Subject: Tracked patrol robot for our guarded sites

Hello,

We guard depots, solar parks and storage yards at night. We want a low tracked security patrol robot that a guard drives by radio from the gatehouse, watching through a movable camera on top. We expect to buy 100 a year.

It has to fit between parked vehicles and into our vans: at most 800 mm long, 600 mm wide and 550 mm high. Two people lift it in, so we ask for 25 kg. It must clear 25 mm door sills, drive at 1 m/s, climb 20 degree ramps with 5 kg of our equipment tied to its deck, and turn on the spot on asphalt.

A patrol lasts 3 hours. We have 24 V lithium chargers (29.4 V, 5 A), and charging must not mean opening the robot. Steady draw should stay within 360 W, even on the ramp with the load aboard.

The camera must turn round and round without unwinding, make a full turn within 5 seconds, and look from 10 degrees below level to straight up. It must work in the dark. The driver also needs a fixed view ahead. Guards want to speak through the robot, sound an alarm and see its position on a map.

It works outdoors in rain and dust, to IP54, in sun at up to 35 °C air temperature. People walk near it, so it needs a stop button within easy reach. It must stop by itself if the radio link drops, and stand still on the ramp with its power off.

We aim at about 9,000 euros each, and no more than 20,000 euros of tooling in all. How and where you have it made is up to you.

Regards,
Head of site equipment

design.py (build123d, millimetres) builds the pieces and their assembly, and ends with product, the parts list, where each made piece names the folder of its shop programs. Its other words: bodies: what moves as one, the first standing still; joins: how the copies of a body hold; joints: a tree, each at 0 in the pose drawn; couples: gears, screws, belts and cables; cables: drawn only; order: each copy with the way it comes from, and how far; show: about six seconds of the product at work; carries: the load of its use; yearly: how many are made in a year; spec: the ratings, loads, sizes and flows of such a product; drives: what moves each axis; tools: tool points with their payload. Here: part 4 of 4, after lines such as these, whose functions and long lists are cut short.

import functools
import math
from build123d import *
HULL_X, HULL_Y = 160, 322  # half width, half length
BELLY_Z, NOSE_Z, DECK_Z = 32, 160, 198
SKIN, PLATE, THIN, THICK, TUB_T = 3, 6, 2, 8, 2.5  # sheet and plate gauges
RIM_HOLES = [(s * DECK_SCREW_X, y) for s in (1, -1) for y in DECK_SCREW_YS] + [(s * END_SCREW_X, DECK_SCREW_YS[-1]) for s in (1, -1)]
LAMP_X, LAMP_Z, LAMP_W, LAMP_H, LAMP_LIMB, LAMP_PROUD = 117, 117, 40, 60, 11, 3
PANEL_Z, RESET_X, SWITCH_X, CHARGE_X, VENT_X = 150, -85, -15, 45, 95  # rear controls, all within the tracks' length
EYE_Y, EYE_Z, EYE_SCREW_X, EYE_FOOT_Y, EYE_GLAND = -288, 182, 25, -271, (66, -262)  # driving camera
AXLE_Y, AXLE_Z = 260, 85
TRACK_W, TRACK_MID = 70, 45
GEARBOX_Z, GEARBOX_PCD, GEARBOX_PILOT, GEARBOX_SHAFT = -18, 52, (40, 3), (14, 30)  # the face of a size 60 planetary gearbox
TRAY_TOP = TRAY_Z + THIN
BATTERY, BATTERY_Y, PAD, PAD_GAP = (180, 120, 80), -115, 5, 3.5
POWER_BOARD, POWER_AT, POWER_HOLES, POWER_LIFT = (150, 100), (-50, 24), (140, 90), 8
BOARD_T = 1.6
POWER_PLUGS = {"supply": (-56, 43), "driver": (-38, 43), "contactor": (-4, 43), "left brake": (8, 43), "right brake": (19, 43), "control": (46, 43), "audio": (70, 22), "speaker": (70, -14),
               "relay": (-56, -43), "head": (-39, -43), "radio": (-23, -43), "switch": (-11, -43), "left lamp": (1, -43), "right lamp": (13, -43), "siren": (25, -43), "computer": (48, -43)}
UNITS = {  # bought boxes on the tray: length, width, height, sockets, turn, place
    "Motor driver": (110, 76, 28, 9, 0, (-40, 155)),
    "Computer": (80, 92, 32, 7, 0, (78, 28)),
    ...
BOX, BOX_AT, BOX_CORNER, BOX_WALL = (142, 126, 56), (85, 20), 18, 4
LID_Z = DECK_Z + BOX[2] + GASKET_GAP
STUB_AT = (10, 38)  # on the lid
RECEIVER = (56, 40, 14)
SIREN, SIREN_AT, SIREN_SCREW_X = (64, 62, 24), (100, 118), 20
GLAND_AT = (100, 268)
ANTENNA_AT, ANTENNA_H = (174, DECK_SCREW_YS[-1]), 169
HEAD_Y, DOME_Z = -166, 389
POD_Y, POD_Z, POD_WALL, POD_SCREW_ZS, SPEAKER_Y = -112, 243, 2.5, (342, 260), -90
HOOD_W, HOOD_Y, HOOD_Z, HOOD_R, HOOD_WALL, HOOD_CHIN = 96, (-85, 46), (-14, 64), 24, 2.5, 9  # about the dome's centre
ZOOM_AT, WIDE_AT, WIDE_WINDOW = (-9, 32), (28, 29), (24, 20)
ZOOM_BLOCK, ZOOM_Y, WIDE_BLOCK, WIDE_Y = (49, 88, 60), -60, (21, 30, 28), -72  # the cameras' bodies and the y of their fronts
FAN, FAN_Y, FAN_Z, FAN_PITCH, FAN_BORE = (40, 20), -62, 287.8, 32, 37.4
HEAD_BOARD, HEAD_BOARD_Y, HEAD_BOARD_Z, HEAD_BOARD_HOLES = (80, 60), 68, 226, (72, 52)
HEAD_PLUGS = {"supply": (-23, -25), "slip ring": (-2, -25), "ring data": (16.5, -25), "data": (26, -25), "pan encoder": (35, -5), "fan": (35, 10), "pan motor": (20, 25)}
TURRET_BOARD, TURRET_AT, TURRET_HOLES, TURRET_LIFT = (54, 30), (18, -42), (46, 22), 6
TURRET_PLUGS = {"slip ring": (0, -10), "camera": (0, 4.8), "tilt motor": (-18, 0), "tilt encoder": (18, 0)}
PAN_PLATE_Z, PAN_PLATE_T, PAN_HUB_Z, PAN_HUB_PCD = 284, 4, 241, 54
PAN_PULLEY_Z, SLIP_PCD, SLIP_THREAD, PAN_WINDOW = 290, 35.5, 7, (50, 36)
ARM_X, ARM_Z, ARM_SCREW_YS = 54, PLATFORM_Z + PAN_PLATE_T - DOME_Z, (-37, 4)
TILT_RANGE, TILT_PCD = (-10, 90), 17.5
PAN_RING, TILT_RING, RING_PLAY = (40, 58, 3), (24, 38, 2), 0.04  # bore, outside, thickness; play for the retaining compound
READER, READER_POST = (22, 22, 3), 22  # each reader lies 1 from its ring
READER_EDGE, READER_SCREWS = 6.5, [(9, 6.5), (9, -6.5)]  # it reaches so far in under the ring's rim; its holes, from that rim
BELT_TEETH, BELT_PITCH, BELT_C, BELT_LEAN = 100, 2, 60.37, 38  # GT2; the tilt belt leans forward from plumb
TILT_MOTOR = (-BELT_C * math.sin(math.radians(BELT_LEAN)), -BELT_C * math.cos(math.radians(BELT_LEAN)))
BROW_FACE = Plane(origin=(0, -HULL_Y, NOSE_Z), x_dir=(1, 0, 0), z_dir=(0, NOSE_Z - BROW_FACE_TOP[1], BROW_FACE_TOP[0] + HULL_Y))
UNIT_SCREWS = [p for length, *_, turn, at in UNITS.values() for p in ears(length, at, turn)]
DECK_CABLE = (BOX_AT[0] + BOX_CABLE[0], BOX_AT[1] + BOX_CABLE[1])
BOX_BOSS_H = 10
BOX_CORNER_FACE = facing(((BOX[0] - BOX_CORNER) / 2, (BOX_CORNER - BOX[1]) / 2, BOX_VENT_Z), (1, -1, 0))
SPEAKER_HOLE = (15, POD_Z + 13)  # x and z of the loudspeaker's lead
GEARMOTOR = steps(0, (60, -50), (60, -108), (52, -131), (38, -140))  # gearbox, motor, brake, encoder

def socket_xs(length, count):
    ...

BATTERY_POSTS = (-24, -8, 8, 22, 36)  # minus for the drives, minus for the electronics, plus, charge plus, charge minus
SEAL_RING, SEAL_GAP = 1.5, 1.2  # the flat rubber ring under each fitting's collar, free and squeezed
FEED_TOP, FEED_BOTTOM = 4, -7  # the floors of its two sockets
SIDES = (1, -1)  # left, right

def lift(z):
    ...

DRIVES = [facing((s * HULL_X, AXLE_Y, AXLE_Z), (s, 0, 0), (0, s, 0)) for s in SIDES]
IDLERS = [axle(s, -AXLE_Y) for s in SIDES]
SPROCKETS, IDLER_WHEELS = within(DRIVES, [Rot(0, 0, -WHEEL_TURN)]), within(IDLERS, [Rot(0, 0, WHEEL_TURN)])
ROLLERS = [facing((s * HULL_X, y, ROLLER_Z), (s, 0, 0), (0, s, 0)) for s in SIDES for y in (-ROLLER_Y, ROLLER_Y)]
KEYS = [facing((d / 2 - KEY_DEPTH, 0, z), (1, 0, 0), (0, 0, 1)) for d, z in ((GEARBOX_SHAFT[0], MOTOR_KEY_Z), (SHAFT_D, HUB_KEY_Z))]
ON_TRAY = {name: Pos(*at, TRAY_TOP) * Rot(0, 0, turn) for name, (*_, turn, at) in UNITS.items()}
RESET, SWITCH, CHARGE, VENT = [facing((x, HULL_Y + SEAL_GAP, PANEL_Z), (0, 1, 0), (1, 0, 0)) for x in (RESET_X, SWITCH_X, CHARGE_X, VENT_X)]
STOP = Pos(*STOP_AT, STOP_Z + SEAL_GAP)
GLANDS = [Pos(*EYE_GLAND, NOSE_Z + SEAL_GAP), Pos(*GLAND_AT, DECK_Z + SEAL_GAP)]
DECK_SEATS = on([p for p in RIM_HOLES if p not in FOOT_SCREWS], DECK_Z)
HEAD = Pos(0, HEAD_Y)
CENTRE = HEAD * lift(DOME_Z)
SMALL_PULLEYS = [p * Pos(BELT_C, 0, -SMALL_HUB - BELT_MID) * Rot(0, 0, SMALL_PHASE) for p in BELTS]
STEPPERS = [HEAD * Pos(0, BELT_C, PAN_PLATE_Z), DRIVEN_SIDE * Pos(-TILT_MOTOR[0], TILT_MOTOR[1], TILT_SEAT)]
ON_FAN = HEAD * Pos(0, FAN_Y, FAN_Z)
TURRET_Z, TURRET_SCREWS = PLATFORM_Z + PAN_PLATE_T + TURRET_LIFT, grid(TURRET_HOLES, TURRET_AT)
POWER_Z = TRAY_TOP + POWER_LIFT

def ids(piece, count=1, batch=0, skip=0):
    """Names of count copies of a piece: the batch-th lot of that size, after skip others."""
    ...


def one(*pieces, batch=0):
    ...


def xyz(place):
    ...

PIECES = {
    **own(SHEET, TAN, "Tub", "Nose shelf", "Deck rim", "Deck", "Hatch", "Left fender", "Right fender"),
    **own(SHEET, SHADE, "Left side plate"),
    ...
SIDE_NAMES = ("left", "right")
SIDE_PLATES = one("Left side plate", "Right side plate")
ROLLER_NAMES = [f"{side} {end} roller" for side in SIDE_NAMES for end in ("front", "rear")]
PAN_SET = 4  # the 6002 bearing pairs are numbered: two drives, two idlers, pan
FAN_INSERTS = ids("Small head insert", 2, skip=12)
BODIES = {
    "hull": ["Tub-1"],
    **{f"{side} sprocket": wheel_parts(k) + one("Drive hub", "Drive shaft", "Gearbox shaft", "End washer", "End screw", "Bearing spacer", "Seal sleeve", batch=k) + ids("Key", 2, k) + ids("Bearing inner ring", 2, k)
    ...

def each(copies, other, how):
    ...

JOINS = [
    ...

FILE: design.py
    # bedded on elastic polyurethane sealant, round their screws, cable holes and spigots
    *each(one("Sensor box", "Siren", "Deck bar", "Head spacer", "Stop post flange") + ["Deck bar-2"], "Deck-1", "glue"), ["Stop post lid-1", "Stop post flange-2", "glue"], *each(ids("Lamp lens", 2), "Tub-1", "glue"), ["Head collar-1", "Head housing-1", "glue"], ["Box vent-1", "Sensor box-1", "glue"],
    # adhesive or bonding tape
    ["Head seal-1", "Deck-1", "glue"], ["Base gasket-1", "Head base-1", "glue"],
    *each(ids("Lamp module", 2), "Tub-1", "glue"), ["Type plate-1", SIDE_PLATES[0], "glue"], ["Slot window-1", "Brow cover-1", "glue"],
    *each(ids("Side panel", 2), "Sensor box-1", "glue"), ["Loudspeaker-1", "Front pod-1", "glue"], ["Battery pad-1", "Tray-1", "glue"],
    *each(ids("Battery buffer", 2), "Battery-1", "glue"), *[join for k in range(2) for join in each(ids("Strap pad", 3, k), f"Battery strap-{k + 1}", "glue")],
    # retaining compound on the encoders' rings and the pins; a dab of soft silicone lets the slip ring's rotor float, and peels off
    ["Pan encoder ring-1", "Pan shaft-1", "glue"], ["Tilt encoder ring-1", "Driven axle-1", "glue"],
    *each(ids("Stop pin", 2), "Stop arm-1", "glue"), *[[f"Drive dowel-{k + 1}", SIDE_PLATES[k], "glue"] for k in range(2)], ["Slip ring rotor-1", "Pan shaft-1", "glue"],
    # high-strength, heat-resistant retaining compound, in the bare seat
    ["Tilt outer ring-2", "Motor arm-1", "glue"],
    *each(ids("Stepper driver", 2), "Pan-tilt board-1", "solder"),
    *[one("Track", "Track cord", batch=k) + ["overmould"] for k in range(2)],
    *each(ids("Deck bush", 3), "Deck-1", "press"), ["Arm bush-1", "Stop arm-1", "press"], ["Axle bush-1", "Cable axle-1", "press"], ["Pan bush-1", "Pan shaft-1", "press"], ["Speaker bush-1", "Head base-1", "press"],
    *each(ids("Box insert", 8) + ids("Receiver insert", 2) + ids("Panel insert", 8), "Sensor box-1", "press"), *each(ids("Hood insert", 10), "Camera hood-1", "press"),
    *each(ids("Base insert", 4) + ids("Large head insert", 4) + ids("Small head insert", 5), "Head base-1", "press"),
    *each(ids("Large head insert", 4, 1) + ["Small head insert-6"] + FAN_INSERTS, "Head housing-1", "press"),
    *each(ids("Small head insert", 6, 1), "Head collar-1", "press"),
    # press fits
    *each(ids("Bearing outer ring", 2, PAN_SET), "Pan hub-1", "press"), ["Tilt outer ring-1", "Stop arm-1", "press"],
    *each(ids("Arm dowel", 4), "Pan platform-1", "press"),
    *[join for k in range(2) for join in (
        *each(ids("Bearing inner ring", 2, k), f"Drive shaft-{k + 1}", "press"),
        *each(ids("Bearing outer ring", 2, k + 2) + ids("Hub cap", 1, k + 2), f"Idler hub-{k + 1}", "press"),
        [f"Key-{2 * k + 1}", f"Gearbox shaft-{k + 1}", "press"], one("Hub cap", "Drive hub", batch=k) + ["press"], one("Shaft seal", "Bearing housing", batch=k) + ["press"])],
    *[join for k in range(4) for join in each(ids("Roller outer ring", 2, k) + ids("Roller cap", 1, k), f"Roller-{k + 1}", "press")],
]


def hinge(name, parent, place, axis, body=None, **more):
    return {"name": name, "type": "hinge", "on": parent, "moves": body or name, "at": xyz(place), "axis": axis, **more}


JOINTS = [
    *[hinge(f"{side} drive", "hull", place * lift(TRACK_MID), [1, 0, 0], f"{side} sprocket") for side, place in zip(SIDE_NAMES, DRIVES)],
    *[hinge(f"{side} idler", "hull", place * lift(TRACK_MID), [1, 0, 0]) for side, place in zip(SIDE_NAMES, IDLERS)],
    *[hinge(name, "hull", place * lift(TRACK_MID), [1, 0, 0]) for name, place in zip(ROLLER_NAMES, ROLLERS)],
    hinge("pan", "hull", HEAD * lift(PAN_PLATE_Z), [0, 0, 1], "turret"),
    hinge("tilt", "turret", CENTRE, [-1, 0, 0], "camera", range=list(TILT_RANGE)),
    hinge("pan rotor", "hull", STEPPERS[0], [0, 0, 1]),
    hinge("tilt rotor", "turret", STEPPERS[1], [-1, 0, 0]),
    hinge("fan rotor", "hull", ON_FAN, [0, 0, 1]),
    {"name": "stop", "type": "slide", "on": "hull", "moves": "stop head", "at": xyz(STOP * lift(20)), "axis": [0, 0, -1], "range": [0, 5], "holds_by": one("Stop head", "Stop button")},
    hinge("main switch", "hull", SWITCH, [0, 1, 0], "switch knob", range=[0, 90], holds_by=one("Switch knob", "Main switch")),
]

ABOVE, BELOW, AHEAD, BEHIND, LEFT, RIGHT = [0, 0, 1], [0, 0, -1], [0, -1, 0], [0, 1, 0], [1, 0, 0], [-1, 0, 0]


def put(copies, way=None, travel=30):
    return {"put": [copies] if isinstance(copies, str) else copies, **({"from": way, "travel": travel} if way else {})}


def group(name, *moves):
    return {"group": name, "steps": list(moves)}


def rings(kind, n):
    return [f"{kind} inner ring-{n}", f"{kind} outer ring-{n}"]


def outward(place):
    return [round(v, 4) + 0.0 for v in Plane(place).z_dir]


def against(way):
    return [-v for v in way]


def disc_steps(n, way):
    """Disc n onto its hub: the even ones are inboard."""
    return [put(ids("Wheel disc", 1, n), way, 40), put(ids("Disc screw", 4, n), way, 20)]


def cap_steps(wheel, k, out):
    """A cap, with its O-ring, into a hub or roller."""
    name = f"{wheel.lower()} cap {k + 1}"
    return [group(name, put(ids(f"{wheel} cap", 1, k)), put(ids(f"{wheel} O-ring", 1, k), against(out), 10)), put(f"@{name}", out, 15)]


def side_steps(k, out):
    """Drive, idler, rollers, track and fender of one side."""
    n, side, into = k + 1, SIDE_NAMES[k], against(out)
    rollers = [step for j in (2 * k, 2 * k + 1) for step in (
        group(f"roller arm {j + 1}", put(ids("Roller bracket", 1, j)), put(ids("Roller axle", 1, j), out), put(ids("Roller axle screw", 1, j), into)),
        put(f"@roller arm {j + 1}", out), put(ids("Bracket screw", 2, j), out),
        group(f"roller {j + 1}", put(ids("Roller", 1, j)), put(rings("Roller", 2 * j + 1), into), put(rings("Roller", 2 * j + 2), out)),
        put(f"@roller {j + 1}", out, 70), put(ids("Roller circlip", 1, j), out, 20), *cap_steps("Roller", j, out))]
    return [
        # Each drive is built on the bench and goes into the hull as one, on its dowel.
        group(f"{side} gearmotor", put(one("Gearbox", "Track motor", "Brake", "Encoder", "Gearbox shaft", batch=k)), put(f"Key-{2 * k + 1}", outward(SPROCKETS[k] * KEYS[0]), 10)),
        group(f"{side} housing", put(f"Bearing housing-{n}"), put(rings("Bearing", 2 * k + 2), into, 80), put(f"Bearing spacer-{n}", into, 70), put(rings("Bearing", 2 * k + 1), into, 55),
              put(f"Bore circlip-{n}", into, 45), put(f"Drive shaft-{n}", into, 110), put(f"Seal sleeve-{n}", out, 40), put(f"Shaft seal-{n}", out, 40), put(f"Key-{2 * k + 2}", outward(SPROCKETS[k] * KEYS[1]), 10),
              put(f"Housing O-ring-{n}", into, 20), put(f"@{side} gearmotor", into, 40), put(ids("Gearbox screw", 4, k), out, 40)),
        put(f"Drive dowel-{n}", out, 15), put(f"@{side} housing", out, 175), put(ids("Flange screw", 6, k), out),
        group(f"{side} sprocket", put(f"Drive hub-{n}"), *disc_steps(2 * k, into)),
        put(f"@{side} sprocket", out, 80), put(f"End washer-{n}", out, 15), put(f"End screw-{n}", out), *cap_steps("Hub", k, out),
        group(f"{side} slider", put(f"Idler slider-{n}"), put(f"Idler axle-{n}", out), put(f"Idler axle screw-{n}", into)),
        put(f"@{side} slider", out), put(ids("Slider screw", 2, k), out),
        group(f"{side} jack", put(f"Jack block-{n}"), put(f"Jack nut-{n}", BEHIND, 10), put(f"Jack screw-{n}", BEHIND, 50)),
        put(f"@{side} jack", out), put(ids("Block screw", 2, k), out, 35),
        group(f"{side} idler", put(f"Idler hub-{n}"), put(rings("Bearing", 2 * k + 5), out, 70), put(f"Bearing spacer-{n + 2}", out, 60), put(rings("Bearing", 2 * k + 6), out, 50),
              put(f"Bore circlip-{n + 2}", out, 35), *disc_steps(2 * k + 4, into)),
        put(f"@{side} idler", out, 60), put(f"Shaft circlip-{n}", out, 35), *cap_steps("Hub", k + 2, out),
        *rollers,
        group(f"{side} track", put(f"Track cord-{n}"), {"put": [f"Track-{n}"], "in_place": "poured"}),  # press-cured round the cords
        {"put": [f"@{side} track"], "in_place": "wound"},  # endless: it is slid over the bare hubs and flexed past the rollers
        *disc_steps(2 * k + 1, out), *disc_steps(2 * k + 5, out),  # the outer discs shut it in; the jack screw then tensions it
        put(f"{side.title()} fender-1", out), put(ids("Fender screw", 5, k), out, 15),
    ]


def pulley_steps(k, way):
    return [put(ids("Motor pulley", 1, k), way), put(ids("Small set screw", 1, k), outward(SMALL_PULLEYS[k] * Rot(0, 90, 0)), 8)]


def belt_step(k):
    return {"put": ids("Belt", 1, k), "in_place": "wound"}  # endless: it is slipped over the flanges with the motor slid in, whose screws are tightened after


ORDER = [
    group("shelf", put("Nose shelf-1"), put(ids("Shelf nut", 4), BELOW, 10)),  # these and the floor's standoffs lie 25 or more from any seam
    put("Tub-1"), put(ids("Floor standoff", 6), BELOW, 15), put(SIDE_PLATES[0], LEFT), put(SIDE_PLATES[1], RIGHT), put("@shelf", ABOVE, 50), put("Deck rim-1", ABOVE),
    # The welded hull is machined; then a portable yoke press, reaching in through the rim, clinches these from inside.
    *[{"put": ids("Side nut", 8, k), "path": [[-30 * s, 0, 0], [0, 120, 0], [0, 0, 150]]} for k, s in enumerate(SIDES)],
    *[{"put": [f"Rim standoff-{k + 1}"], "path": [[0, 0, -12], [-0.2 * x, -0.15 * y, 0], [0, 0, 30]]} for k, (x, y) in enumerate(RIM_HOLES)],
    *[{"put": ids("Lamp module", 1, k), "path": [[-22 * s, 20, -10], [0, 130, 0], [0, 0, 130]]} for k, s in enumerate(SIDES)],
    put(ids("Lamp lens", 2), AHEAD, 10), put("Type plate-1", LEFT, 10),
    put("Gland seal-2", ABOVE, 10), put("Camera feed-through-1", ABOVE), {"put": ["Gland nut-2"], "path": [[0, 0, -12], [0, 90, 0], [0, 0, 70]]},
    group("rotary switch", put(one("Main switch", "Switch knob")), put("Panel seal-2", AHEAD, 45)), group("reset", put("Reset button-1"), put("Panel seal-3", AHEAD, 25)),
    group("socket", put("Charge socket-1"), put("Socket seal-1", AHEAD, 25)), group("vent", put("Vent-1"), put("Gland seal-1", AHEAD, 20)),
    put("@rotary switch", BEHIND, 45), put("@reset", BEHIND, 25), put("@socket", BEHIND, 25), put("@vent", BEHIND, 25),
    put(ids("Panel nut", 2, skip=1) + one("Socket nut", "Gland nut"), AHEAD, 45),
    group("driving camera", put("Camera bracket-1"), put("Driving camera-1", AHEAD), put(ids("Driving camera screw", 2), BEHIND, 10)),
    put("@driving camera", ABOVE, 40), put(ids("Camera bracket screw", 2), ABOVE),
    group("brow", put("Brow cover-1"), put("Slot window-1", against(outward(Location(BROW_FACE))), 10)),
    put("@brow", ABOVE, 50), put(ids("Brow sleeve", 2), ABOVE, 50), put(ids("Brow screw", 2), ABOVE, 50),
    *side_steps(0, LEFT), *side_steps(1, RIGHT),
    group("tray", put("Tray-1"), put(ids("Strap nut", 4) + ids("Unit nut", len(UNIT_SCREWS)) + ids("Board standoff", 4) + ids("Battery stop", 4), BELOW, 25), put(one("Power board", *UNITS), ABOVE),
          put(ids("Board screw", 4) + ids("Unit screw", len(UNIT_SCREWS)), ABOVE, 40)),
    put("@tray", ABOVE, 170), put(ids("Tray screw", 6), ABOVE), put("Battery pad-1", ABOVE, 160),
    group("battery", put("Battery-1"), put("Battery buffer-1", LEFT), put("Battery buffer-2", RIGHT)),
    *[group(f"strap {k + 1}", put(ids("Battery strap", 1, k)), put(ids("Strap pad", 3, k), BELOW, 90)) for k in range(2)],
    put("@battery", ABOVE, 160), put("@strap 1", ABOVE, 160), put("@strap 2", ABOVE, 160), put(ids("Strap screw", 4), ABOVE),
    group("box", put("Sensor box-1"), put(ids("Box insert", 4) + ids("Receiver insert", 2), ABOVE, 10), put(ids("Box insert", 4, 1), BELOW, 10),
          *[put(copies, way, 10) for k, way in enumerate((AHEAD, BEHIND)) for copies in (ids("Panel insert", 4, k), ids("Front panel", 1, k), ids("Panel screw", 4, k))],
          put("Side panel-1", LEFT, 10), put("Side panel-2", RIGHT, 10), put("Box vent-1", outward(BOX_CORNER_FACE), 20), put("Receiver-1", ABOVE, 55), put(ids("Receiver screw", 2), ABOVE)),
    group("lid", put("Box lid-1"), put("Post seal-1", ABOVE, 10), put(one("Antenna post", "Satellite antenna"), ABOVE, 20), put("Post nut-1", BELOW, 10)),
    group("pan-tilt board", put("Pan-tilt board-1"), put(ids("Stepper driver", 2), ABOVE, 10)),
    group("base", put("Head base-1"), put(ids("Base insert", 4), BELOW, 15), put(ids("Large head insert", 4) + ids("Small head insert", 4), ABOVE, 10), put(["Small head insert-5", "Speaker bush-1"], AHEAD, 10),
          put("Base gasket-1", ABOVE, 10), put("@pan-tilt board", ABOVE, 50), put(ids("Board screw", 4, 1), ABOVE)),
    group("housing", put("Head housing-1"), put(ids("Large head insert", 4, 1) + FAN_INSERTS, ABOVE, 10), put("Small head insert-6", AHEAD, 10), put(ids("Filter mat", 3), BELOW, 15),
          put(one("Fan", "Fan rotor"), ABOVE, 80), put(ids("Fan screw", 2), ABOVE), put("Head collar-1", ABOVE), put(ids("Small head insert", 6, 1), ABOVE, 10)),
    group("pod", put("Front pod-1"), put("Loudspeaker-1", BEHIND, 40)),
    group("cameras", put("Camera plate-1"), put(["Zoom camera-1", *ids("Wide camera spacer", 2)], ABOVE), put("Wide camera-1", ABOVE), put(ids("Camera screw", 2) + ids("Wide camera screw", 2), BELOW, 25)),
    group("hood", put("Camera hood-1"), put(ids("Hood insert", 3), LEFT, 10), put(ids("Hood insert", 3, 1), RIGHT, 10), put(ids("Hood insert", 4, skip=6), BELOW, 20),
          put("Cable axle-1", LEFT, 10), put("Axle bush-1", LEFT, 25), put("Driven axle-1", RIGHT, 10), put(ids("Tilt axle screw", 3), LEFT, 12), put(ids("Tilt axle screw", 3, 1), RIGHT, 12),
          put("Tilt encoder ring-1", RIGHT, 35), {"put": ["@cameras"], "path": [[0, 0, -12], [0, 11, 0], [0, 0, -70]]},  # up behind the chin, then forward into the windows
          put(ids("Camera screw", 4, skip=2), BELOW, 20)),
    group("stop arm", put("Stop arm-1"), put("Arm bush-1", LEFT, 12), put(rings("Tilt", 1), RIGHT, 10), put(ids("Stop pin", 2), RIGHT, 20)),
    group("motor arm", put("Motor arm-1"), put(rings("Tilt", 2), LEFT, 10), put(one("Stepper", "Stepper shaft", batch=1), LEFT), put(ids("Tilt motor screw", 4), RIGHT, 15),
          put("Encoder reader-2", LEFT, 10), put(ids("Reader screw", 2, 1), LEFT, 15)),
    group("platform", put("Pan platform-1"), put(ids("Board standoff", 4, 1), BELOW, 15), put(ids("Arm dowel", 4), ABOVE, 10), put("Pan shaft-1", BELOW, 10), put("Pan bush-1", ABOVE, 10), put(ids("Platform screw", 4), ABOVE, 15),
          put("Pan encoder ring-1", BELOW, 70), put("Turret board-1", ABOVE, 10), put(ids("Board screw", 4, 2), ABOVE, 10)),
    group("turret", put("@hood"), put("@stop arm", LEFT, 20), put("@motor arm", RIGHT, 50), put("@platform", BELOW), put(ids("Arm screw", 4), BELOW, 15),
          put("Tilt spacer-1", RIGHT), put("Tilt pulley-1", RIGHT), put("Large set screw-2", AHEAD, 10), *pulley_steps(1, RIGHT), belt_step(1), put("Pan pulley-1", BELOW, 65), put("Large set screw-1", LEFT, 10), belt_step(0)),
    group("pan unit", put("Pan plate-1"), put(ids("Reader post", 2), BELOW, 25), put("Pan hub-1", BELOW, 10), put(ids("Pan hub screw", 4), ABOVE, 15),
          put(rings("Bearing", 9), ABOVE, 45), put("Bearing spacer-5", ABOVE, 35), put(rings("Bearing", 10), ABOVE, 20), put("Bore circlip-5", ABOVE, 10),
          put(one("Stepper", "Stepper shaft"), BELOW), put(ids("Pan motor screw", 4), ABOVE, 15), put("Encoder reader-1", ABOVE, 10), put(ids("Reader screw", 2), ABOVE, 15),
          put("@turret", ABOVE, 65), put("Shaft circlip-3", BELOW, 15), *pulley_steps(0, ABOVE), put(one("Slip ring", "Slip ring rotor"), BELOW, 20), put(ids("Slip ring screw", 3), BELOW, 25)),
    group("head", put("@base"), put("@housing", ABOVE), put(ids("Housing sleeve", 4), ABOVE, 125), put(ids("Housing screw", 4), ABOVE, 125), put("@pod", AHEAD, 70), put(ids("Pod screw", 2), AHEAD, 70),
          put("@pan unit", ABOVE, 170), put(ids("Housing screw", 4, 1), ABOVE), put("Dome gasket-1", ABOVE, 90), put("Dome-1", ABOVE, 90), put("Dome ring-1", ABOVE, 120), put(ids("Ring screw", 6), ABOVE, 15)),
    group("stop button", put(one("Stop button", "Stop head")), put("Panel seal-1", BELOW, 20)),
    group("stop lid", put("Stop post lid-1"), put("@stop button", ABOVE, 20), put("Panel nut-1", BELOW, 15), put("Stop contacts-1", BELOW, 15)),
    group("stop post", put("Stop post-1"), put("Stop post flange-1", BELOW), put("Stop post flange-2", ABOVE), put("@stop lid", ABOVE, 60), put(ids("Stop post screw", 4, 1), ABOVE, 15)),
    group("deck", put("Deck-1"), put(ids("Hatch standoff", 4) + ids("Deck bush", 3), BELOW, 12), put("Gland seal-3", ABOVE, 10), put("@box", ABOVE), put(one("Siren", "Deck bar", "Antenna feed-through") + ["Deck bar-2"], ABOVE),
          put(ids("Box screw", 4) + ids("Fitting screw", 6) + ["Gland nut-3"], BELOW, 15), put("Box gasket-1", ABOVE), put("@lid", ABOVE), put(ids("Lid screw", 4), ABOVE),
          put("@stop post", ABOVE), put(ids("Stop post screw", 4), BELOW, 15),
          put("Head spacer-1", ABOVE), put("Head seal-1", ABOVE), put("@head", ABOVE, 80), put(ids("Base screw", 4), BELOW)),
    # The deck, with all that stands on it, is let straight down onto its gasket.
    put("Deck gasket-1", ABOVE), put("@deck", ABOVE, 60), put(ids("Deck screw", len(DECK_SEATS)), ABOVE),
    group("antenna", put("Antenna foot-1"), put(one("Antenna base", "Whip"), ABOVE), put("Antenna screw-1", BELOW, 20)),
    put("@antenna", BEHIND, 50), put(ids("Foot screw", 2), ABOVE),
    put("Hatch gasket-1", ABOVE), put("Hatch-1", ABOVE), put(ids("Hatch screw", 4), ABOVE),
]


def lead(d, finish, *corners, body="hull", ends_on=None):
    """A cable of straight runs between corners, with a bend of 3.3 diameters' radius at each."""
    points = [Vector(c) for c in corners]
    ways = [(b - a).normalized() for a, b in zip(points, points[1:])]
    marks = [(points[0], ways[0])]
    for corner, before, after in zip(points[1:], ways, ways[1:]):
        back = 3.3 * d * math.tan(math.radians(before.get_angle(after)) / 2)
        marks += [(corner - before * back, before), (corner + after * back, after)]
    through = [[body, [round(v, 2) + 0.0 for v in p], [round(v, 4) + 0.0 for v in way]] for p, way in marks + [(points[-1], ways[-1])]]
    through[-1][0] = ends_on or body
    return {"d": d, "finish": finish, "through": through}


def over(a, b, z):
    """The corners of a hop between two upright sockets, at height z."""
    return [a, (*a[:2], z), (*b[:2], z), b]


def socket(name, k):
    length, _, height, count, *_ = UNITS[name]
    return tuple(xyz(ON_TRAY[name] * Pos(socket_xs(length, count)[k], 0, height + 1)))


def post(k):
    return (BATTERY_POSTS[k], BATTERY_Y + BATTERY[1] / 2 - 12, TRAY_TOP + PAD_GAP + BATTERY[2] + 4)


def plug(name, dx=0.0):
    return (POWER_AT[0] + POWER_PLUGS[name][0] + dx, POWER_AT[1] + POWER_PLUGS[name][1], POWER_Z + BOARD_T)


def motor_socket(side, stage):
    d, front, back = GEARMOTOR[stage]
    return (side * (HULL_X + GEARBOX_Z + (front + back) / 2), AXLE_Y, AXLE_Z + d / 2)


def from_panel(x, z, depth, to):
    """From the back of a rear control forward, and down into a socket."""
    return [(x, HULL_Y + SEAL_GAP - depth, z), (x, AXLE_Y - 30, z), (*to[:2], z), to]


def in_head(*corners):
    return [(x, y + HEAD_Y, z) for x, y, z in corners]


def head_plug(name):
    return (HEAD_PLUGS[name][0], HEAD_BOARD_Y + HEAD_PLUGS[name][1], HEAD_BOARD_Z + BOARD_T)


def turret_plug(name):
    return (TURRET_AT[0] + TURRET_PLUGS[name][0], TURRET_AT[1] + TURRET_PLUGS[name][1], TURRET_Z + BOARD_T)


def rise(start, z):
    return [start, (*start[:2], z)]


def down_to(corners, z, to):
    """On from the last corner down to height z, across, and into a socket."""
    return [*corners, (*corners[-1][:2], z), (*to[:2], z), to]


RED, BLACK_WIRE, GREY, BLUE = "red plastic", "black rubber", "grey plastic", "blue plastic"
RECEIVER_SOCKETS = [(BOX_AT[0] + x, BOX_AT[1], DECK_Z + BOX_BOSS_H + RECEIVER[2] + 1) for x in socket_xs(RECEIVER[0], 2)]
STUB = (BOX_AT[0] + STUB_AT[0], BOX_AT[1] + STUB_AT[1], LID_Z + PLATE + SEAL_GAP - 14)
ROTOR_TOP, TILT_MOTOR_Z, ZOOM_SIDE = PAN_HUB_Z + 14, DOME_Z + TILT_MOTOR[1], ZOOM_AT[0] + ZOOM_BLOCK[0] / 2
READER_END, READER_Z = READER[0] - READER_EDGE, PAN_PLATE_Z + READER_POST + READER[2] / 2
(EYE_OUT, EYE_IN), (ANTENNA_OUT, ANTENNA_IN) = [[tuple(xyz(place * lift(z))) for z in (FEED_TOP, FEED_BOTTOM)] for place in GLANDS]

# Rails. The pack gives 21 to 29.4 V, and 40 A; at the drives' peak all rails together draw 35 A.
#   drives, 31 A: battery > 35 A fuse > contactor > motor driver, in 4 mm2 wire; 2 x 15.4 A at the motors' peak, which lasts seconds
#   electronics, 4 A: battery > 7.5 A fuse > main switch > power board, in 0.75 mm2 wire; from there the motor driver's logic, and its precharge through 220 ohm
#   charging, 29.4 V, 5 A: charge socket > 7.5 A fuse > the pack's charge terminals, which its protection board shuts when full, hot or cold
#   The power board has three 12 V converters of 3 A, and a 5 V one of 5 A:
#     12 V head, 2.1 A: steppers 1.4, cameras 0.6, fan 0.1
#     12 V deck, 1.7 A: radio, Ethernet switch, lamps, siren
#     12 V coils, 1.4 A: safety relay, and through it the contactor's coil 0.25 and the brakes 0.5 each
#     5 V, 2.9 A: computer, through its USB sockets the driving camera and the receiver, and the loudspeaker's amplifier
# Stop chain
#   Both contacts of the stop button go to the safety relay. It feeds the coils and the motor driver's safe torque off, watches the contactor's mirror contact,
#   and closes only when the reset button is pressed. The computer reads its state.
#   A timer on the power board holds contactor and brakes only while the computer sends it pulses, and drops both 0.2 s after the last.
#   The brakes have an output of their own: the computer shuts the contactor, lets the motors hold, and lifts the brakes last; it parks in the reverse order.
# Loads
#   track motors and their encoders: motor driver, channels 1 and 2, by a phase cable and an encoder cable each
#   contactor: power board, Q3; brakes: power board, Q4
#   pan stepper, pan encoder and fan: pan-tilt board, driver A1, input PD2 and Q1; the board takes its orders over RS-485
#   tilt stepper and tilt encoder: pan-tilt board, driver A2 and input PD3, through the slip ring (8 ways, with the cameras' supply) and the turret board
#   each encoder sends its angle as a pulse width on one wire, 500 times a second, and the board steps the motor until that angle is the one ordered
#   zoom camera: Ethernet switch, through the turret board, the slip ring (4 ways) and the pan-tilt board; the wide camera plugs into its second input
#   loudspeaker: the power board's 1.5 W amplifier, from the computer's line output
# Apart from the single wires at battery, fuses, main switch and contactor, each lead is a cable with all its cores.
# All leads are made and tested beforehand. The three that pass the pan shaft, the tilt axle and the speaker's bush go through with their crimped contacts,
# and their housings are clipped on after. The deck lifts on its loops, and then unplugs.
# Each is drawn by its shortest way, without the ties and the 300 mm loops that let the deck and the pan unit lift off
CABLES = [
    lead(4.5, RED, *over(post(2), socket("Fuse holder", 3), 152)),
    lead(4.5, RED, *over(socket("Fuse holder", 4), socket("Contactor", 0), 100)),
    lead(4.5, RED, *over(socket("Contactor", 2), socket("Motor driver", 7), 100)),
    lead(4.5, BLACK_WIRE, *over(post(0), socket("Motor driver", 4), 161)),
    lead(2.5, RED, *from_panel(SWITCH_X + 5, PANEL_Z - 3, 40, socket("Fuse holder", 2))),
    lead(2.5, RED, *from_panel(SWITCH_X, PANEL_Z + 5, 40, plug("supply", -2))),
    lead(2.5, BLACK_WIRE, *over(post(1), plug("supply", 2), 145)),
    lead(2.5, RED, *from_panel(CHARGE_X - 3, PANEL_Z - 6, 18, socket("Fuse holder", 1))),
    lead(2.5, RED, *over(post(3), socket("Fuse holder", 0), 141)),
    lead(2.5, BLACK_WIRE, *from_panel(CHARGE_X + 3, PANEL_Z + 3, 18, post(4))),
    lead(4, GREY, *over(tuple(xyz(STOP * Pos(-5, 0, -47))), socket("Safety relay", 2), 136)),
    lead(3, GREY, *from_panel(RESET_X, PANEL_Z - 2, 22, socket("Safety relay", 1))),
    lead(3, GREY, *over(socket("Contactor", 3), socket("Safety relay", 0), 157)),
    lead(3, GREY, *over(socket("Motor driver", 2), socket("Safety relay", 3), 123)),
    lead(3.5, GREY, *over(plug("relay"), socket("Safety relay", 4), 114)),
    lead(3, GREY, *over(plug("contactor"), socket("Contactor", 1), 91)),
    lead(3, BLACK_WIRE, *over(plug("driver"), socket("Motor driver", 1), 86)),
    *[lead(6, BLACK_WIRE, *over(socket("Motor driver", k), motor_socket(side, 1), 137)) for side, k in zip(SIDES, (8, 0))],
    *[lead(4, GREY, *over(socket("Motor driver", k), motor_socket(side, 3), 122)) for side, k in zip(SIDES, (5, 3))],
    *[lead(3, BLACK_WIRE, *over(plug(f"{name} brake"), motor_socket(side, 2), 129 + 2 * side)) for side, name in zip(SIDES, SIDE_NAMES)],
    lead(3.5, BLACK_WIRE, *over(socket("Motor driver", 6), socket("Computer", 2), 108)),
    lead(4, GREY, *over(plug("control"), socket("Computer", 1), 101)),
    lead(3, BLACK_WIRE, *over(plug("audio"), socket("Computer", 3), 88)),
    lead(4, BLACK_WIRE, *over(plug("computer"), socket("Computer", 0), 94)),
    lead(3, BLACK_WIRE, *over(plug("radio"), socket("Radio", 0), 112)),
    lead(3, BLACK_WIRE, *over(plug("switch"), socket("Ethernet switch", 0), 105)),
    lead(4, BLUE, *over(socket("Computer", 6), socket("Ethernet switch", 3), 95)),
    lead(4, BLUE, *over(socket("Radio", 1), socket("Ethernet switch", 2), 86)),
    *[lead(3, BLACK_WIRE, *[(side * x, y, LAMP_Z) for x, y in ((LAMP_X, TUB_T + 10 - HULL_Y), (LAMP_X, -285), (98, -200), (98, -40))], *rise(plug(f"{name} lamp"), LAMP_Z + 3 * side)[::-1]) for side, name in zip(SIDES, SIDE_NAMES)],
    lead(3, BLACK_WIRE, *over((*SIREN_AT, DECK_Z), plug("siren"), 134)),
    lead(3.5, BLACK_WIRE, (42, EYE_Y - 10, EYE_Z + 5), (EYE_GLAND[0], EYE_Y - 10, EYE_Z + 5), *rise(EYE_OUT, EYE_Z + 8)[::-1]),
    lead(3.5, BLACK_WIRE, *over(EYE_IN, socket("Computer", 5), 140)),
    lead(2.5, BLACK_WIRE, *over(STUB, RECEIVER_SOCKETS[1], 238)),
    lead(3, BLACK_WIRE, *down_to(over(RECEIVER_SOCKETS[0], (*DECK_CABLE, DECK_Z), 240)[:-1], 125, socket("Computer", 4))),
    lead(3.5, BLACK_WIRE, (ANTENNA_AT[0] - 19, ANTENNA_AT[1], 211), (GLAND_AT[0] + 12, ANTENNA_AT[1], 211), *rise(ANTENNA_OUT, 241)[::-1]),
    lead(3.5, BLACK_WIRE, *over(ANTENNA_IN, socket("Radio", 2), 160)),
    # up into the head
    lead(4, GREY, *down_to(in_head(*rise(head_plug("supply"), 242), (-54, 36, 242), (-46, 1, 236), (-5, 34, 234)), 168, plug("head"))),
    lead(3.5, BLUE, *down_to(in_head(*rise(head_plug("data"), 245), (2, 34, 245)), 174, socket("Ethernet switch", 1))),
    lead(2, BLACK_WIRE, *down_to(in_head((SPEAKER_HOLE[0], SPEAKER_Y, POD_Z + 5.5), (SPEAKER_HOLE[0], SPEAKER_Y, SPEAKER_HOLE[1]), (SPEAKER_HOLE[0], -34, SPEAKER_HOLE[1]), (34, -14, 250), (30, 20, 228), (8, 35, 228)),
                                 179, plug("speaker"))),
    lead(3, BLACK_WIRE, *in_head(*rise(head_plug("pan motor"), 253), (44, 88, 253), (44, BELT_C, PAN_PLATE_Z - 29), (22, BELT_C, PAN_PLATE_Z - 29))),
    lead(2, GREY, *in_head(*down_to([(PAN_RING[1] / 2 + READER_END, 0, READER_Z), (PAN_WINDOW[0] + 2, 0, READER_Z), (*PAN_WINDOW, READER_Z)], 243, head_plug("pan encoder")))),
    lead(3, BLACK_WIRE, *in_head(*down_to([(FAN[0] / 2, FAN_Y, 298), (60, FAN_Y, 298), (PAN_WINDOW[0] + 6, PAN_WINDOW[1], 298)], 238, head_plug("fan")))),
    lead(3, GREY, *in_head((0, 11, 232), *rise(head_plug("slip ring"), 241)[::-1])),
    lead(2.5, BLUE, *in_head((5, 9.8, 232), *rise(head_plug("ring data"), 239)[::-1])),
    # from the slip ring's rotor up the pan shaft, and on from the turret board
    lead(4, GREY, *in_head(*rise((0, 0, ROTOR_TOP), 330), *rise(turret_plug("slip ring"), 342)[::-1]), body="turret"),
    lead(2.5, BLACK_WIRE, *in_head(*rise(turret_plug("tilt motor"), TILT_MOTOR_Z), (-3, -80, TILT_MOTOR_Z), (29 - ARM_X, -80, TILT_MOTOR_Z), (29 - ARM_X, TILT_MOTOR[0] - 22, TILT_MOTOR_Z)), body="turret"),
    lead(2, GREY, *in_head(*rise(turret_plug("tilt encoder"), 333), (34, 14, 328), (-30, 14, 328), *rise((READER[2] / 2 - ARM_X, 0, DOME_Z - TILT_RING[1] / 2 - READER_END), 328)[::-1]), body="turret"),
    lead(3.5, BLUE, *in_head(*rise(turret_plug("camera"), TILT_MOTOR_Z), (78, TILT_MOTOR[0], TILT_MOTOR_Z), (78, 0, DOME_Z), (ZOOM_SIDE, 0, DOME_Z)), body="turret", ends_on="camera"),
    *[lead(2, finish, *in_head((WIDE_AT[0], WIDE_Y + WIDE_BLOCK[1], DOME_Z + z), (WIDE_AT[0], -16, DOME_Z + z), (ZOOM_SIDE, -16, DOME_Z + z)), body="camera") for finish, z in ((RED, WIDE_AT[1]), (BLACK_WIRE, WIDE_AT[1] - 6))],  # supply; video
]
product = {
    "name": "Tracked security patrol robot",
    "yearly": 100,
    "pieces": PIECES,
    "bodies": BODIES,
    "joins": JOINS,
    "joints": JOINTS,
    "couples": [
        *[{"follows": f"{side} idler", "drive": f"{side} drive", "between": [f"Wheel disc-{2 * k + 6}", f"Wheel disc-{2 * k + 2}"], "belt": f"Track-{k + 1}"} for k, side in enumerate(SIDE_NAMES)],
        *[{"follows": name, "drive": f"{SIDE_NAMES[k // 2]} {('idler', 'drive')[k % 2]}", "between": [f"Roller-{k + 1}", f"Wheel disc-{k // 2 * 2 + (5, 1)[k % 2]}"], "belt": f"Track-{k // 2 + 1}"} for k, name in enumerate(ROLLER_NAMES)],
        {"follows": "pan rotor", "drive": "pan", "between": ["Motor pulley-1", "Pan pulley-1"], "belt": "Belt-1"},
        {"follows": "tilt rotor", "drive": "tilt", "between": ["Motor pulley-2", "Tilt pulley-1"], "belt": "Belt-2"},
    ],
    "drives": [
        # The driver limits the peak to 18 and the brake holds 12.5, both within the gearbox's 30. It also holds the speed to 125 rpm, 750 degrees a second.
        *[{"joint": f"{side} drive", "by": one("Gearbox", "Gearbox shaft", batch=k), "rated": 10, "peak": 18, "speed": 750, "brake": True} for k, side in enumerate(SIDE_NAMES)],
        # half the stepper's holding torque through 60:16, in a closed loop with the axis's encoder
        {"joint": "pan", "by": one("Stepper", "Stepper shaft"), "rated": 0.45, "peak": 0.9, "speed": 90},
        {"joint": "tilt", "by": one("Stepper", "Stepper shaft", batch=1), "rated": 0.45, "peak": 0.9, "speed": 60},
    ],
    "tools": [{"on": "Deck-1", "at": [45, 215, DECK_Z], "payload_kg": 5}, {"on": "Zoom camera-1", "at": xyz(CENTRE * Pos(ZOOM_AT[0], HOOD_Y[0], ZOOM_AT[1])), "payload_kg": 0}],
    "carries": [{"on": ["Deck-1"], "newtons": 50}],
    "cables": CABLES,
    "order": ORDER,
    "show": [
        {"move": {"left drive": 360, "right drive": 360}, "seconds": 1.5},
        {"move": {"pan": 120, "tilt": 60}, "seconds": 1.5},
        {"move": {"pan": -120, "tilt": -10}, "seconds": 1.5},
        {"move": {"pan": 0, "tilt": 0, "left drive": 720, "right drive": 0}, "seconds": 1.5},
    ],
    "spec": {"grams": 25000, "volts": 24, "watts": 360, "ip": 54, "run_hours": 3},
}
